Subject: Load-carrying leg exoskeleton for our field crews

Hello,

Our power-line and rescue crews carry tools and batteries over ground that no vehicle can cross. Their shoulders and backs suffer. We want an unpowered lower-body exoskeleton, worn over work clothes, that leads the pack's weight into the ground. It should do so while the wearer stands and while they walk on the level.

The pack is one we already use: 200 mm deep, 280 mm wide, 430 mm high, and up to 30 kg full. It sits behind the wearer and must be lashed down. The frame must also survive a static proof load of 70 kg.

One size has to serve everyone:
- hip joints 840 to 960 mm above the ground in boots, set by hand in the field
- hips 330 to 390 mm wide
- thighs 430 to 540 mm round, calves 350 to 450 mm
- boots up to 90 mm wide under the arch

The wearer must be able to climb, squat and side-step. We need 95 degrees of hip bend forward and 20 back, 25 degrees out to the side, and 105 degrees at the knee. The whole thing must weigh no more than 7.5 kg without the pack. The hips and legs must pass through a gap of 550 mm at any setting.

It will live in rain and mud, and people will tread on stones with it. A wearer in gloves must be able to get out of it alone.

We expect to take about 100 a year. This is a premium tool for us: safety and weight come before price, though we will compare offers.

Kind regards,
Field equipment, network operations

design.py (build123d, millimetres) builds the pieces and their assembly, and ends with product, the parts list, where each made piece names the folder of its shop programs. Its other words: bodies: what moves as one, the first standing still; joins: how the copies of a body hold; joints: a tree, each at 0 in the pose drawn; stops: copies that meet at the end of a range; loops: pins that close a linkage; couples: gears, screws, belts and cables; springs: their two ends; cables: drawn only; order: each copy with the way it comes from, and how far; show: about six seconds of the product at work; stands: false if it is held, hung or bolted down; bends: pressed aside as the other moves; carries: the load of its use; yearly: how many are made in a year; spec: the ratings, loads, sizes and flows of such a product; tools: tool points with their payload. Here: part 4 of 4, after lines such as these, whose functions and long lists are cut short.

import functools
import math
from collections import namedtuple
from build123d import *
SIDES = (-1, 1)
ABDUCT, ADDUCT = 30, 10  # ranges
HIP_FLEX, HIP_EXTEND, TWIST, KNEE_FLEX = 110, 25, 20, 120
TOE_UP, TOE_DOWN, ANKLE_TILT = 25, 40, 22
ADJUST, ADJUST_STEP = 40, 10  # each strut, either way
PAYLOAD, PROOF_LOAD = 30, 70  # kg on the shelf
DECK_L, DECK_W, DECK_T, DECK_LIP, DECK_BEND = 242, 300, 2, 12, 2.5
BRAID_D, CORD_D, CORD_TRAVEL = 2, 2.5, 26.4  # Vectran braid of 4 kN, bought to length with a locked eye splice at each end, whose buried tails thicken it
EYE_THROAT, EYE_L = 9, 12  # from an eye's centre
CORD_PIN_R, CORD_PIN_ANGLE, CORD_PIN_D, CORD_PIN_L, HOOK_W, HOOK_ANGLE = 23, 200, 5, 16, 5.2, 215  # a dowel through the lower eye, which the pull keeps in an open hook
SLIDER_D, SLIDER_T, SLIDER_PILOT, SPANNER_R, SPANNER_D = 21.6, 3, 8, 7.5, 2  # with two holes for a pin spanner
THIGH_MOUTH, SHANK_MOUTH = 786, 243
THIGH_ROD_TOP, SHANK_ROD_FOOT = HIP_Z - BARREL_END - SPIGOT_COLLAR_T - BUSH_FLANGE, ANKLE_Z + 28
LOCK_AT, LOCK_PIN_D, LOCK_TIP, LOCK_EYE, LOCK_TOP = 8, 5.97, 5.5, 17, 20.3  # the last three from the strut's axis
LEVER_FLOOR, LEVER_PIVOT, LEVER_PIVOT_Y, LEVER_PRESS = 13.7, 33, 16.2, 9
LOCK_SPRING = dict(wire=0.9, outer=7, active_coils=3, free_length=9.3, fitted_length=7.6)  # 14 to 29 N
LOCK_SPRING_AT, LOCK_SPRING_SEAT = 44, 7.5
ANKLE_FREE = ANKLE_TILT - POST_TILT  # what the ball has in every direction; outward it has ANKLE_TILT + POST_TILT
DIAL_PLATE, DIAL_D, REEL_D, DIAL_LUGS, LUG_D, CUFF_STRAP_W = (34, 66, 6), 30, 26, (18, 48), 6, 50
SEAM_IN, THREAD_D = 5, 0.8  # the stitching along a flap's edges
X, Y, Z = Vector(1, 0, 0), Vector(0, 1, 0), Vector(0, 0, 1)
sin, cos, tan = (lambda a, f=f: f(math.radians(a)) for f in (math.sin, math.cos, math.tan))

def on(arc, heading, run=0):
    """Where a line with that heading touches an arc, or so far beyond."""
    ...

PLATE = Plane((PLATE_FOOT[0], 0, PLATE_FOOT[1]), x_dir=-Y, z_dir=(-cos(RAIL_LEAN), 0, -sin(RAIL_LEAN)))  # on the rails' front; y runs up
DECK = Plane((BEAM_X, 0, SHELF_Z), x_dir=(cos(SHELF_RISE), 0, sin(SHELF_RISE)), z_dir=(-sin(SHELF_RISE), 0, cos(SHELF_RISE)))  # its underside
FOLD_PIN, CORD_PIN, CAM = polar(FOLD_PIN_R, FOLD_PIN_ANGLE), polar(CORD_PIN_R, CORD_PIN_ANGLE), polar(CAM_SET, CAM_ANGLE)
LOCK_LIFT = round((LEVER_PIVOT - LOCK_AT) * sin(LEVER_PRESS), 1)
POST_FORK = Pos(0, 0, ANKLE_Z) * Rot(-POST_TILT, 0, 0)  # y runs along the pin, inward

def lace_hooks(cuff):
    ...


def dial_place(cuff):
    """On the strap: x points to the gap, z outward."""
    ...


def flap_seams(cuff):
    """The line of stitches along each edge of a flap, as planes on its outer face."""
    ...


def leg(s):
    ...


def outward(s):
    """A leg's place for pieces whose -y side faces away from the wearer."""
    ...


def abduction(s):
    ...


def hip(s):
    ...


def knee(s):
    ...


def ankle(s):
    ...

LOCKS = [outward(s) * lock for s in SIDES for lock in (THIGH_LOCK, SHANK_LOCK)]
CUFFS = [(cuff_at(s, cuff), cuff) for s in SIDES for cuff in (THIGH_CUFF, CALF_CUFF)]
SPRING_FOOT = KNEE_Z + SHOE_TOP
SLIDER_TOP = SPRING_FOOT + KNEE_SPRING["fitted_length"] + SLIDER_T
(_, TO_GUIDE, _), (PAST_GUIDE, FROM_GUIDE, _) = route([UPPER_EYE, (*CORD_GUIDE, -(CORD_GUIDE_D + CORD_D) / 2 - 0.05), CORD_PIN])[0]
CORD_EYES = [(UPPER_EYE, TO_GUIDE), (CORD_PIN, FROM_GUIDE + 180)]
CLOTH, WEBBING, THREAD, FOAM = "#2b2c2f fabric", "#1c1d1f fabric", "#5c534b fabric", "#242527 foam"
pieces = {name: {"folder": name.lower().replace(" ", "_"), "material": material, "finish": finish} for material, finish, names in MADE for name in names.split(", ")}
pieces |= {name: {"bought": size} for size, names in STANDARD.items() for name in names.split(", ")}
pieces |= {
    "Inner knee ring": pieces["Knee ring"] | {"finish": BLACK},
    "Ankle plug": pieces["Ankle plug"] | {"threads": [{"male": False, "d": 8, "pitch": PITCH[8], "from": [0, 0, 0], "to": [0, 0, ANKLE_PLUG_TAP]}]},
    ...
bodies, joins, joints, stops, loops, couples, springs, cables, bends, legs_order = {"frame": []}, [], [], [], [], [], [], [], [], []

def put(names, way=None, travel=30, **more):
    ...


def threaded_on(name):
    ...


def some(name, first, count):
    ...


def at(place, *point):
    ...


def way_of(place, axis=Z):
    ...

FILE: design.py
for n, (s, side) in enumerate(zip(SIDES, ("left", "right"))):
    def one(name):
        return f"{name}-{n + 1}"

    def own(name, count):
        return some(name, n * count + 1, count)

    def handed(name):
        return f"{side.capitalize()} {name}-1"

    out, other = s * Y, "right" if s < 0 else "left"
    washers, end_screws, (upper_eye, lower_eye) = own("Axle washer", 4), own("Axle screw", 4), own("Cord eye", 2)
    foot_straps = [one("Heel strap"), one("Instep tab"), one("Instep strap")]
    link, stirrup, socket_25, plug_25 = handed("hip link"), handed("stirrup"), one("Buckle socket"), one("Buckle plug")
    body = {name: f"{side} {name}" for name in ("hip link", "hip head", "thigh rod", "thigh", "slider", "shank", "cord pin", "shank rod", "foot")}
    bodies |= {
        body["hip link"]: [link, *own("Link bush", 2), one("Hip fork"), one("Fork screw"), one("Rear fork screw"), one("Hip stop pin"), one("Hip buffer"), one("Hip axle"), washers[1], end_screws[1]],
        body["hip head"]: [one("Hip head"), *own("Hip bush", 2), one("Twist spigot"), one("Spigot pin"), one("Twist pin")],
        body["thigh rod"]: [one("Thigh rod"), one("Thrust bush"), one("Twist bush")],
        body["thigh"]: [one("Knee fork"), one("Cord guide"), one("Knee buffer"), one("Flexion pin"), one("Joint axle"), washers[2], end_screws[2], one("Knee ring"), one("Inner knee ring"),
                        *own("Knee ring screw", 6), *own("Knee cap", 2), one("Brake shoe"), one("Knee spring")],
        body["slider"]: [one("Spring slider"), one("Cord stud"), one("Cord nut"), upper_eye],
        body["shank"]: [one("Knee tongue"), *own("Knee bush", 2)],
        body["cord pin"]: [one("Cord pin"), lower_eye],
        body["shank rod"]: [one("Shank rod"), one("Ankle plug"), one("Plug pin"), one("Jam nut"), one("Rod end")],
        body["foot"]: [one("Ankle post"), one("Rod end ball"), one("Ankle pin"), washers[3], end_screws[3], stirrup, *own("Stirrup screw", 3), one("Sole plate"), *own("Sole screw", 2), *own("Floor screw", 2),
                       one("Tread"), *foot_straps, one("Strap keeper"), socket_25, plug_25],
    }
    joins += [*([bush, seat, "press"] for name, seat in (("Link bush", link), ("Hip bush", one("Hip head")), ("Knee bush", one("Knee tongue"))) for bush in own(name, 2)),
              [one("Hip stop pin"), one("Hip fork"), "press"], [one("Twist spigot"), one("Hip head"), "glue"], [one("Spigot pin"), one("Hip head"), "press"],
              [one("Twist pin"), one("Twist spigot"), "press"], [one("Thrust bush"), one("Thigh rod"), "press"], [one("Twist bush"), one("Thigh rod"), "press"],
              [one("Cord guide"), one("Knee fork"), "press"], [one("Flexion pin"), one("Knee fork"), "press"],
              [one("Ankle plug"), one("Shank rod"), "glue"], [one("Plug pin"), one("Ankle plug"), "press"], [one("Tread"), one("Sole plate"), "glue"],
              [one("Instep tab"), socket_25, "sew"], [one("Strap keeper"), one("Instep strap"), "sew"],
              [upper_eye, one("Cord stud"), "tie"], [lower_eye, one("Cord pin"), "tie"]]
    joints += [
        {"name": f"{side} abduction", "type": "hinge", "on": "frame", "moves": body["hip link"], "at": at(abduction(s)), "axis": [s, 0, 0], "range": [-ADDUCT, ABDUCT], "holds_by": "load",
         "after": {f"{other} abduction": 20}},
        {"name": f"{side} hip", "type": "hinge", "on": body["hip link"], "moves": body["hip head"], "at": at(hip(s)), "axis": [0, 1, 0], "range": [-HIP_EXTEND, HIP_FLEX], "holds_by": "load"},
        {"name": f"{side} twist", "type": "hinge", "on": body["hip head"], "moves": body["thigh rod"], "at": at(leg(s), 0, 0, THIGH_ROD_TOP), "axis": [0, 0, -s], "range": [-TWIST, TWIST], "holds_by": "load"},
        {"name": f"{side} thigh length", "type": "slide", "on": body["thigh rod"], "moves": body["thigh"], "at": at(leg(s), 0, 0, THIGH_MOUTH), "axis": [0, 0, -1], "range": [-ADJUST, ADJUST],
         "holds_by": [own("Lock pin", 2)[0], one("Thigh rod")], "after": {f"{side} thigh lever": LEVER_PRESS}},
        {"name": f"{side} knee", "type": "hinge", "on": body["thigh"], "moves": body["shank"], "at": at(knee(s)), "axis": [0, -1, 0], "range": [0, KNEE_FLEX], "holds_by": "load"},
        {"name": f"{side} slider", "type": "slide", "on": body["thigh"], "moves": body["slider"], "at": at(leg(s), 0, 0, SLIDER_TOP), "axis": [0, 0, -1], "range": [0, CORD_TRAVEL]},
        {"name": f"{side} cord pin", "type": "hinge", "on": body["shank"], "moves": body["cord pin"], "at": at(knee(s), CORD_PIN[0], 0, CORD_PIN[1]), "axis": [0, 1, 0], "slack": True},
        {"name": f"{side} shank length", "type": "slide", "on": body["shank"], "moves": body["shank rod"], "at": at(leg(s), 0, 0, SHANK_MOUTH), "axis": [0, 0, -1], "range": [-ADJUST, ADJUST],
         "holds_by": [own("Lock pin", 2)[1], one("Shank rod")], "after": {f"{side} shank lever": LEVER_PRESS}},
        {"name": f"{side} ankle", "type": "ball", "on": body["shank rod"], "moves": body["foot"], "at": at(ankle(s)), "axis": [0, 1, 0],
         "range": {"tilt": [-ANKLE_FREE, ANKLE_FREE], "lean": [-ANKLE_FREE, ANKLE_FREE], "turn": [-TOE_DOWN, TOE_UP]}, "holds_by": "load"},
    ]
    stops += [{"joint": f"{side} {joint}", "at": end, "between": between} for joint, ends, between in (
        ("abduction", (-ADDUCT, ABDUCT), [link, one("Hip clevis")]), ("hip", (-HIP_EXTEND, HIP_FLEX), [one("Hip head"), one("Hip buffer")]),
        ("twist", (-TWIST, TWIST), [one("Thigh rod"), one("Twist pin")]), ("knee", (0, KNEE_FLEX), [one("Knee tongue"), one("Knee buffer")])) for end in ends]
    couples.append({"follows": f"{side} slider", "drive": f"{side} knee", "ratio": CORD_TRAVEL / KNEE_FLEX, "cable": True})
    springs.append({"copy": one("Knee spring"), "from": [body["thigh"], at(leg(s), 0, 0, SPRING_FOOT)], "to": [body["slider"], at(leg(s), 0, 0, SLIDER_TOP - SLIDER_T)]})
    # With the thigh's rod and sleeve drawn and the slider run off, spring and shoe drop out of the tube, and the cord's pin unhooks from the tongue.
    ends = [on(point, heading, EYE_L) for point, heading in CORD_EYES]
    cables.append({"d": CORD_D, "finish": "grey plastic", "through": [[body[name], at(knee(s), x, 0, z), [cos(heading), 0, sin(heading)]] for name, (x, z), heading in (
        ("slider", ends[0], TO_GUIDE), ("thigh", PAST_GUIDE, FROM_GUIDE), ("shank", ends[1], FROM_GUIDE))]})

    def bushed(piece, name, axis):
        return [put(piece), *(put(bush, e * axis, 15) for bush, e in zip(own(name, 2), SIDES))]

    def pivot_steps(k, axle_, out=out):
        """The axle goes in from the wearer's side, and its washer and screw from outside."""
        return [put(axle_, -out, 45), put(washers[k], out), put(end_screws[k], out)]

    tube_steps, shell_steps, slide_steps, cuff_steps = {}, {}, {}, []
    for k, (part, limb, way, head) in enumerate((("thigh", "Thigh", Z, "Knee fork"), ("shank", "Calf", -Z, "Knee tongue"))):
        i = 2 * n + k
        lock, (place, cuff), name, shell = LOCKS[i], CUFFS[i], part.capitalize(), handed(f"{part} housing")
        lever, pin, hinge, pivot, spring, sleeve, tube_pin, plate, reel, dial = (f"{piece}-{i + 1}" for piece in (
            "Lock lever", "Lock pin", "Hinge pin", "Lever pin", "Lock spring", "Guide sleeve", "Tube pin", "Dial plate", "Lace reel", "Lace dial"))
        saddle_, band_, pad, flap, inner_pad, strap = (one(f"{limb} {piece}") for piece in ("saddle", "band", "pad", "flap", "flap pad", "strap"))
        screws, cuff_washers, studs, guides, reel_screws, *pairs = (some(piece, 2 * i + 1, 2) for piece in ("Cuff screw", "Cuff washer", "Cuff stud", "Guide screw", "Reel screw", "Insert", "Guide insert"))
        inserts = pairs[0] + pairs[1]
        bodies[body[part]] += [one(f"{name} tube"), tube_pin, shell, sleeve, *guides, spring, *inserts, saddle_, band_, pad, flap, inner_pad, strap, *screws, *cuff_washers, *studs, plate, reel, *reel_screws]
        bodies |= {f"{side} {part} lever": [lever, hinge, pivot], f"{side} {part} pin": [pin], f"{side} {part} dial": [dial]}
        # The inserts are knurled and melted in
        joins += [[one(f"{name} tube"), one(head), "glue"], [tube_pin, one(head), "press"], [hinge, lever, "press"], [pivot, lever, "press"], *([insert, shell, "press"] for insert in inserts),
                  [pad, band_, "glue"], [inner_pad, flap, "glue"], [strap, flap, "sew"], [plate, strap, "sew"], [plate, flap, "sew"]]
        joints += [{"name": f"{side} {part} lever", "type": "hinge", "on": body[part], "moves": f"{side} {part} lever", "at": at(lock, 0, -LEVER_PIVOT_Y, LEVER_PIVOT),
                    "axis": list(way_of(lock, -X)), "range": [0, LEVER_PRESS]},
                   {"name": f"{side} {part} pin", "type": "slide", "on": body[part], "moves": f"{side} {part} pin", "at": at(lock, 0, -LOCK_EYE, LOCK_AT), "axis": list(way_of(lock, -Y)), "range": [0, LOCK_LIFT]},
                   {"name": f"{side} {part} dial", "type": "hinge", "on": body[part], "moves": f"{side} {part} dial", "at": at(place * dial_place(cuff)),
                    "axis": list(way_of(place * dial_place(cuff))), "holds_by": [dial, reel]}]
        loops.append({"between": [f"{side} {part} pin", f"{side} {part} lever"], "type": "slot", "at": at(lock, 0, -LOCK_EYE, LOCK_AT), "axis": list(way_of(lock, -X)), "along": list(way_of(lock))})
        stops += [*({"joint": f"{side} {part} lever", "at": end, "between": [lever, shell]} for end in (0, LEVER_PRESS)),
                  *({"joint": f"{side} {part} length", "at": end, "between": [one(f"{name} rod"), guide]} for end, guide in zip((-ADJUST, ADJUST), guides))]
        springs.append({"copy": spring, "from": [body[part], at(lock, 0, -LEVER_FLOOR, LOCK_SPRING_AT)], "to": [f"{side} {part} lever", at(lock, 0, -LEVER_FLOOR - LOCK_SPRING["fitted_length"], LOCK_SPRING_AT)]})
        dial_face = place * dial_place(cuff)
        for e, hook in zip(SIDES, sorted(lace_hooks(cuff), key=lambda h: (dial_place(cuff).inverse() * h).position.Y)):
            cables.append({"d": 1, "finish": "grey plastic", "through": [[body[part], at(dial_face, 8, e * 6, 3), list(way_of(dial_face, X))],
                                                                         [body[part], at(dial_face, DIAL_PLATE[0] / 2, e * 6, 3), list(way_of(dial_face, X))],
                                                                         [body[part], at(place * hook, 0, 0, 1.2), list(way_of(dial_face, X + e * Y))]]})
        cables += [{"d": THREAD_D, "finish": THREAD, "through": [[body[part], at(place * p.location), list(way_of(place * p.location, X))] for p in seam]} for seam in flap_seams(cuff)]
        tube_steps[part] = [put(one(f"{name} tube"), way), put(tube_pin, -out)]
        shell_steps[part] = [{"group": f"{side} {part} housing", "steps": [put(shell), put(inserts, -out)]}, put(f"@{side} {part} housing", way, 360), put(sleeve, way, 70)]
        slide_steps[part] = [put(f"@{side} {part} rod", way, 110), put(guides, -out), put(spring, out),
                             {"group": f"{side} {part} lever", "steps": [put(lever), put(pin, -out), put(hinge, X)]}, put(f"@{side} {part} lever", out), put(pivot, X, 45)]
        cuff_steps += [
            {"group": f"{side} {part} flap", "steps": [put(flap), put(studs, -X, 15), put(inner_pad, Z, 140), put(strap, -X - 0.4 * out),
                                                       *(put(names, way_of(dial_face)) for names in (plate, [reel, dial], reel_screws))]},
            {"group": f"{side} {part} cuff", "steps": [put(f"@{side} {part} flap"), threaded_on(band_), put(pad, Z, 140)]},
            put(saddle_, -out), put(f"@{side} {part} cuff", -out), put(cuff_washers, -out, 20), put(screws, -out, 20)]
    bends += [[one(cloth), stud] for cloth in ("Calf band", "Calf flap") for stud in own("Cuff stud", 4)[:2]]  # in a full squat the thigh's studs dent the calf's cloth
    legs_order += [
        {"group": f"{side} thigh rod", "steps": [put(one("Thigh rod")), put(one("Twist bush"), Z, 40), put(one("Thrust bush"), Z)]},
        {"group": f"{side} shank rod", "steps": [put(one("Shank rod")), put(one("Ankle plug"), -Z, 35), put(one("Plug pin"), Y),
                                                 {"group": f"{side} rod end", "steps": [put([one("Rod end"), one("Rod end ball")]), put(one("Jam nut"), Z)]}, put(f"@{side} rod end", -Z)]},
        {"group": f"{side} foot", "steps": [
            put(stirrup), put(one("Ankle post"), out), put(own("Stirrup screw", 3), -out, 15), put(one("Sole plate"), -Z), put(own("Sole screw", 2), -Z), put(own("Floor screw", 2), Z), put(one("Tread"), -Z),
            put([socket_25, plug_25], Z), put(one("Strap keeper"), out), *map(threaded_on, foot_straps)]},
        {"group": f"{side} leg", "steps": [
            put(one("Knee fork")), put(one("Cord guide"), out, 35), *tube_steps["thigh"], put(one("Brake shoe"), Z, 290), put(one("Knee spring"), Z, 240),
            {"group": f"{side} slider", "steps": [put(one("Cord stud")), threaded_on(upper_eye), put(one("Spring slider"), Z, 40), put(one("Cord nut"), Z)]}, put(f"@{side} slider", Z, 180), *shell_steps["thigh"],
            {"group": f"{side} tongue", "steps": [*bushed(one("Knee tongue"), "Knee bush", Y), put(one("Knee buffer"), Y),
                                                  put(one("Cord pin"), (cos(HOOK_ANGLE), 0, sin(HOOK_ANGLE)), 15), threaded_on(lower_eye)]},
            put(f"@{side} tongue", -Z, 60), *pivot_steps(2, one("Joint axle")), put(one("Flexion pin"), out, 35), *slide_steps["thigh"], *tube_steps["shank"], *shell_steps["shank"], *slide_steps["shank"],
            put(one("Knee ring"), out), put(one("Inner knee ring"), -out), *(put(cap, e * Y) for cap, e in zip(own("Knee cap", 2), SIDES)),
            *(put(own("Knee ring screw", 6)[3 * k:3 * k + 3], e * Y) for k, e in enumerate(SIDES)),
            put(f"@{side} foot", way_of(outward(s) * POST_FORK, -Z), 40), *pivot_steps(3, one("Ankle pin"), way_of(outward(s) * POST_FORK, -Y)),
            {"group": f"{side} hip", "steps": [
                *bushed(one("Hip head"), "Hip bush", Y), put(one("Twist spigot"), -Z), put(one("Spigot pin"), X), put(one("Hip buffer"), Y),
                put(one("Hip fork"), Z, 50), *pivot_steps(1, one("Hip axle")), put(one("Hip stop pin"), out, 40),
                {"group": f"{side} link", "steps": bushed(link, "Link bush", X)}, put(f"@{side} link", Z), put([one("Fork screw"), one("Rear fork screw")], -Z)]},
            put(f"@{side} hip", Z, 40), put(one("Twist pin"), X), *cuff_steps]},
        put(f"@{side} leg", -Z, 40), put(one("Abduction pin"), -X, 65), put(washers[0], X), put(end_screws[0], X),
    ]

FORWARD = PLATE.z_dir
# Foam is laminated to its cloth. Webbing that is threaded through a ladder lock or a buckle's plug grips there under pull, and has no join.
# A tab is sewn back on itself round its buckle's bar
joins += [["Belt stiffener-1", "Belt shell-1", "sew"], ["Belt pad-1", "Belt stiffener-1", "glue"], ["Back pad-1", "Back cover-1", "glue"], ["Back cover-1", "Back plate-1", "glue"],
          *([strap, "Belt shell-1", "sew"] for strap in ("Belt tab-1", "Belt strap-1", "Left lower strap-1", "Right lower strap-1", *some("Belt panel", 1, 2))), ["Belt tab-1", "Belt buckle socket-1", "sew"],
          ["Chest tab-1", "Shoulder cover-1", "sew"], ["Chest strap-1", "Shoulder cover-2", "sew"], ["Chest tab-1", "Buckle socket-3", "sew"]]
for k in (1, 2):
    joins += [[f"Shoulder pad-{k}", f"Shoulder cover-{k}", "glue"], *([f"{piece}-{k}", f"Shoulder cover-{k}", "sew"] for piece in ("Load lifter", "Ladder tab")),
              *([loop, f"Belt panel-{k}", "sew"] for loop in some("Belt loop", 2 * k - 1, 2)),
              [f"Ladder tab-{k}", f"Ladder lock-{k}", "sew"], [f"Cargo tab-{k}", f"Buckle socket-{k + 3}", "sew"], *([f"{name} tab-{k}", f"{name} slide-{k}", "sew"] for name in ("Lifter", "Girth"))]

# Every screw goes in with medium threadlocker, the sliders with a dry PTFE film that keeps off the brake, and the rivets are set in place.
order = [
    put("Waist beam-1"), put(some("Shelf arm", 1, 2), Z), put(some("Back rail", 1, 2), Z, 80), put(some("Arm screw", 1, 2), -Z, 60), put(some("Rail screw", 1, 4), -X, 35),
    put(some("Cross bar", 1, 2), X), *(put([f"Cross bar screw-{k}", f"Cross bar screw-{k + 2}"], s * Y) for k, s in zip((1, 2), SIDES)),
    put(some("Hip clevis", 1, 2), -Z), put(some("Clevis washer", 1, 4), Z), put(some("Clevis screw", 1, 4), Z), *legs_order,
    {"group": "deck", "steps": [put("Shelf deck-1"), put(some("Deck rib", 1, 3), -DECK.z_dir), put(some("Rib rivet", 1, 9), DECK.z_dir, 10)]},
    put("@deck", Z + X / 4, 20), put(some("Deck screw", 1, 6), DECK.z_dir), put("Back plate-1", FORWARD),
    {"group": "back pad", "steps": [put("Back pad-1"), put("Back cover-1", Y, 130)]}, put("@back pad", FORWARD),
    {"group": "belt", "steps": [put("Belt shell-1"), put("Belt stiffener-1", Z, 120), put("Belt pad-1", Z, 120), put(some("Belt panel", 1, 2), X), put(some("Belt loop", 1, 4), X),
                                put(some("Belt slide", 1, 2), Z), put(["Belt buckle socket-1", "Belt buckle plug-1"], Z),
                                threaded_on("Belt tab-1"), threaded_on("Belt strap-1")]},
    put("@belt", -X), put(some("Harness washer", 1, 4), -X), put(some("Harness screw", 1, 4), -X),
    put(some("Shoulder cover", 1, 2), FORWARD), put(some("Lifter slide", 1, 2), Z), *map(threaded_on, some("Lifter tab", 1, 2) + some("Load lifter", 1, 2)),
    put(some("Harness washer", 5, 6), FORWARD), put(some("Harness screw", 5, 6), FORWARD),
    *(put(f"Shoulder pad-{k}", s * Y, 65) for k, s in zip((1, 2), SIDES)), put(some("Ladder lock", 1, 2), -X),
    *(put([f"Buckle socket-{k}", f"Buckle plug-{k}"], Z) for k in (3, 4, 5)), put(some("Girth slide", 1, 2), Z),
    *map(threaded_on, [*some("Ladder tab", 1, 2), "Left lower strap-1", "Right lower strap-1", "Chest tab-1", "Chest strap-1",
                       *some("Cargo tab", 1, 2), *some("Cargo strap", 1, 2), *some("Girth tab", 1, 2), "Girth strap-1"]),
    *(put(name, s * Y) for k, s in zip((1, 2), SIDES) for name in (f"Harness washer-{k + 10}", f"Girth screw-{k}")), put("Pack-1", Y, 300),
]


def stride(left_hip, left_knee, left_ankle, right_hip, right_knee, right_ankle, seconds=0.45):
    return {"move": {"left hip": left_hip, "left knee": left_knee, "left ankle.turn": left_ankle, "right hip": right_hip, "right knee": right_knee, "right ankle.turn": right_ankle}, "seconds": seconds}


def side_step(out, seconds=0.55):
    """The leg that is named swings out, with its foot turned and tilted; any other comes home."""
    move = {"abduction": 22, "twist": 15, "hip": 8, "knee": 15, "ankle.turn": -15, "ankle.tilt": 12, "ankle.lean": 12}
    return {"move": {f"{side} {joint}": value * (side == out) for side in ("left", "right") for joint, value in move.items()}, "seconds": seconds}


def fitting(what, thigh, shank, seconds):
    return {"move": {f"{side} {part} {what}": value for side in ("left", "right") for part, value in (("thigh", thigh), ("shank", shank))}, "seconds": seconds}


product = {
    "name": "Passive load-carrying leg exoskeleton",
    "yearly": 100,
    "pieces": pieces, "bodies": bodies, "joins": joins, "joints": joints, "stops": stops, "loops": loops, "couples": couples, "springs": springs, "bends": bends,
    # Nothing is powered: the only lines are the two knee cords, and the cuffs' laces and stitching.
    "cables": cables,
    "order": order,
    "show": [stride(20, 3, 5, -12, 20, 8), stride(0, 2, 0, 15, 60, -8), stride(-12, 20, 8, 20, 3, 5), stride(15, 60, -8, 0, 2, 0), stride(20, 3, 5, -12, 20, 8), stride(0, 0, 0, 0, 0, 0),
             stride(75, 88, 15, 0, 0, 0, 0.7), stride(0, 0, 0, 0, 0, 0, 0.6), side_step("right"), side_step(None), side_step("left"), side_step(None),
             *(step for length in (30, 0) for step in (fitting("lever", LEVER_PRESS, LEVER_PRESS, 0.15), fitting("length", -length, length, 0.3), fitting("lever", 0, 0, 0.15)))],
    "tools": [{"on": "Shelf deck-1", "at": at(DECK.location, DECK_L / 2, 0, DECK_T), "payload_kg": PAYLOAD}],
    "carries": [{"on": ["Shelf deck-1"], "newtons": 10 * PAYLOAD}],
    "stands": False,  # the wearer holds it upright
    "spec": {"grams": 5800, "loads": [{"on": "Shelf deck-1", "newtons": 10 * PROOF_LOAD, "way": [0, 0, -1]}]},
}
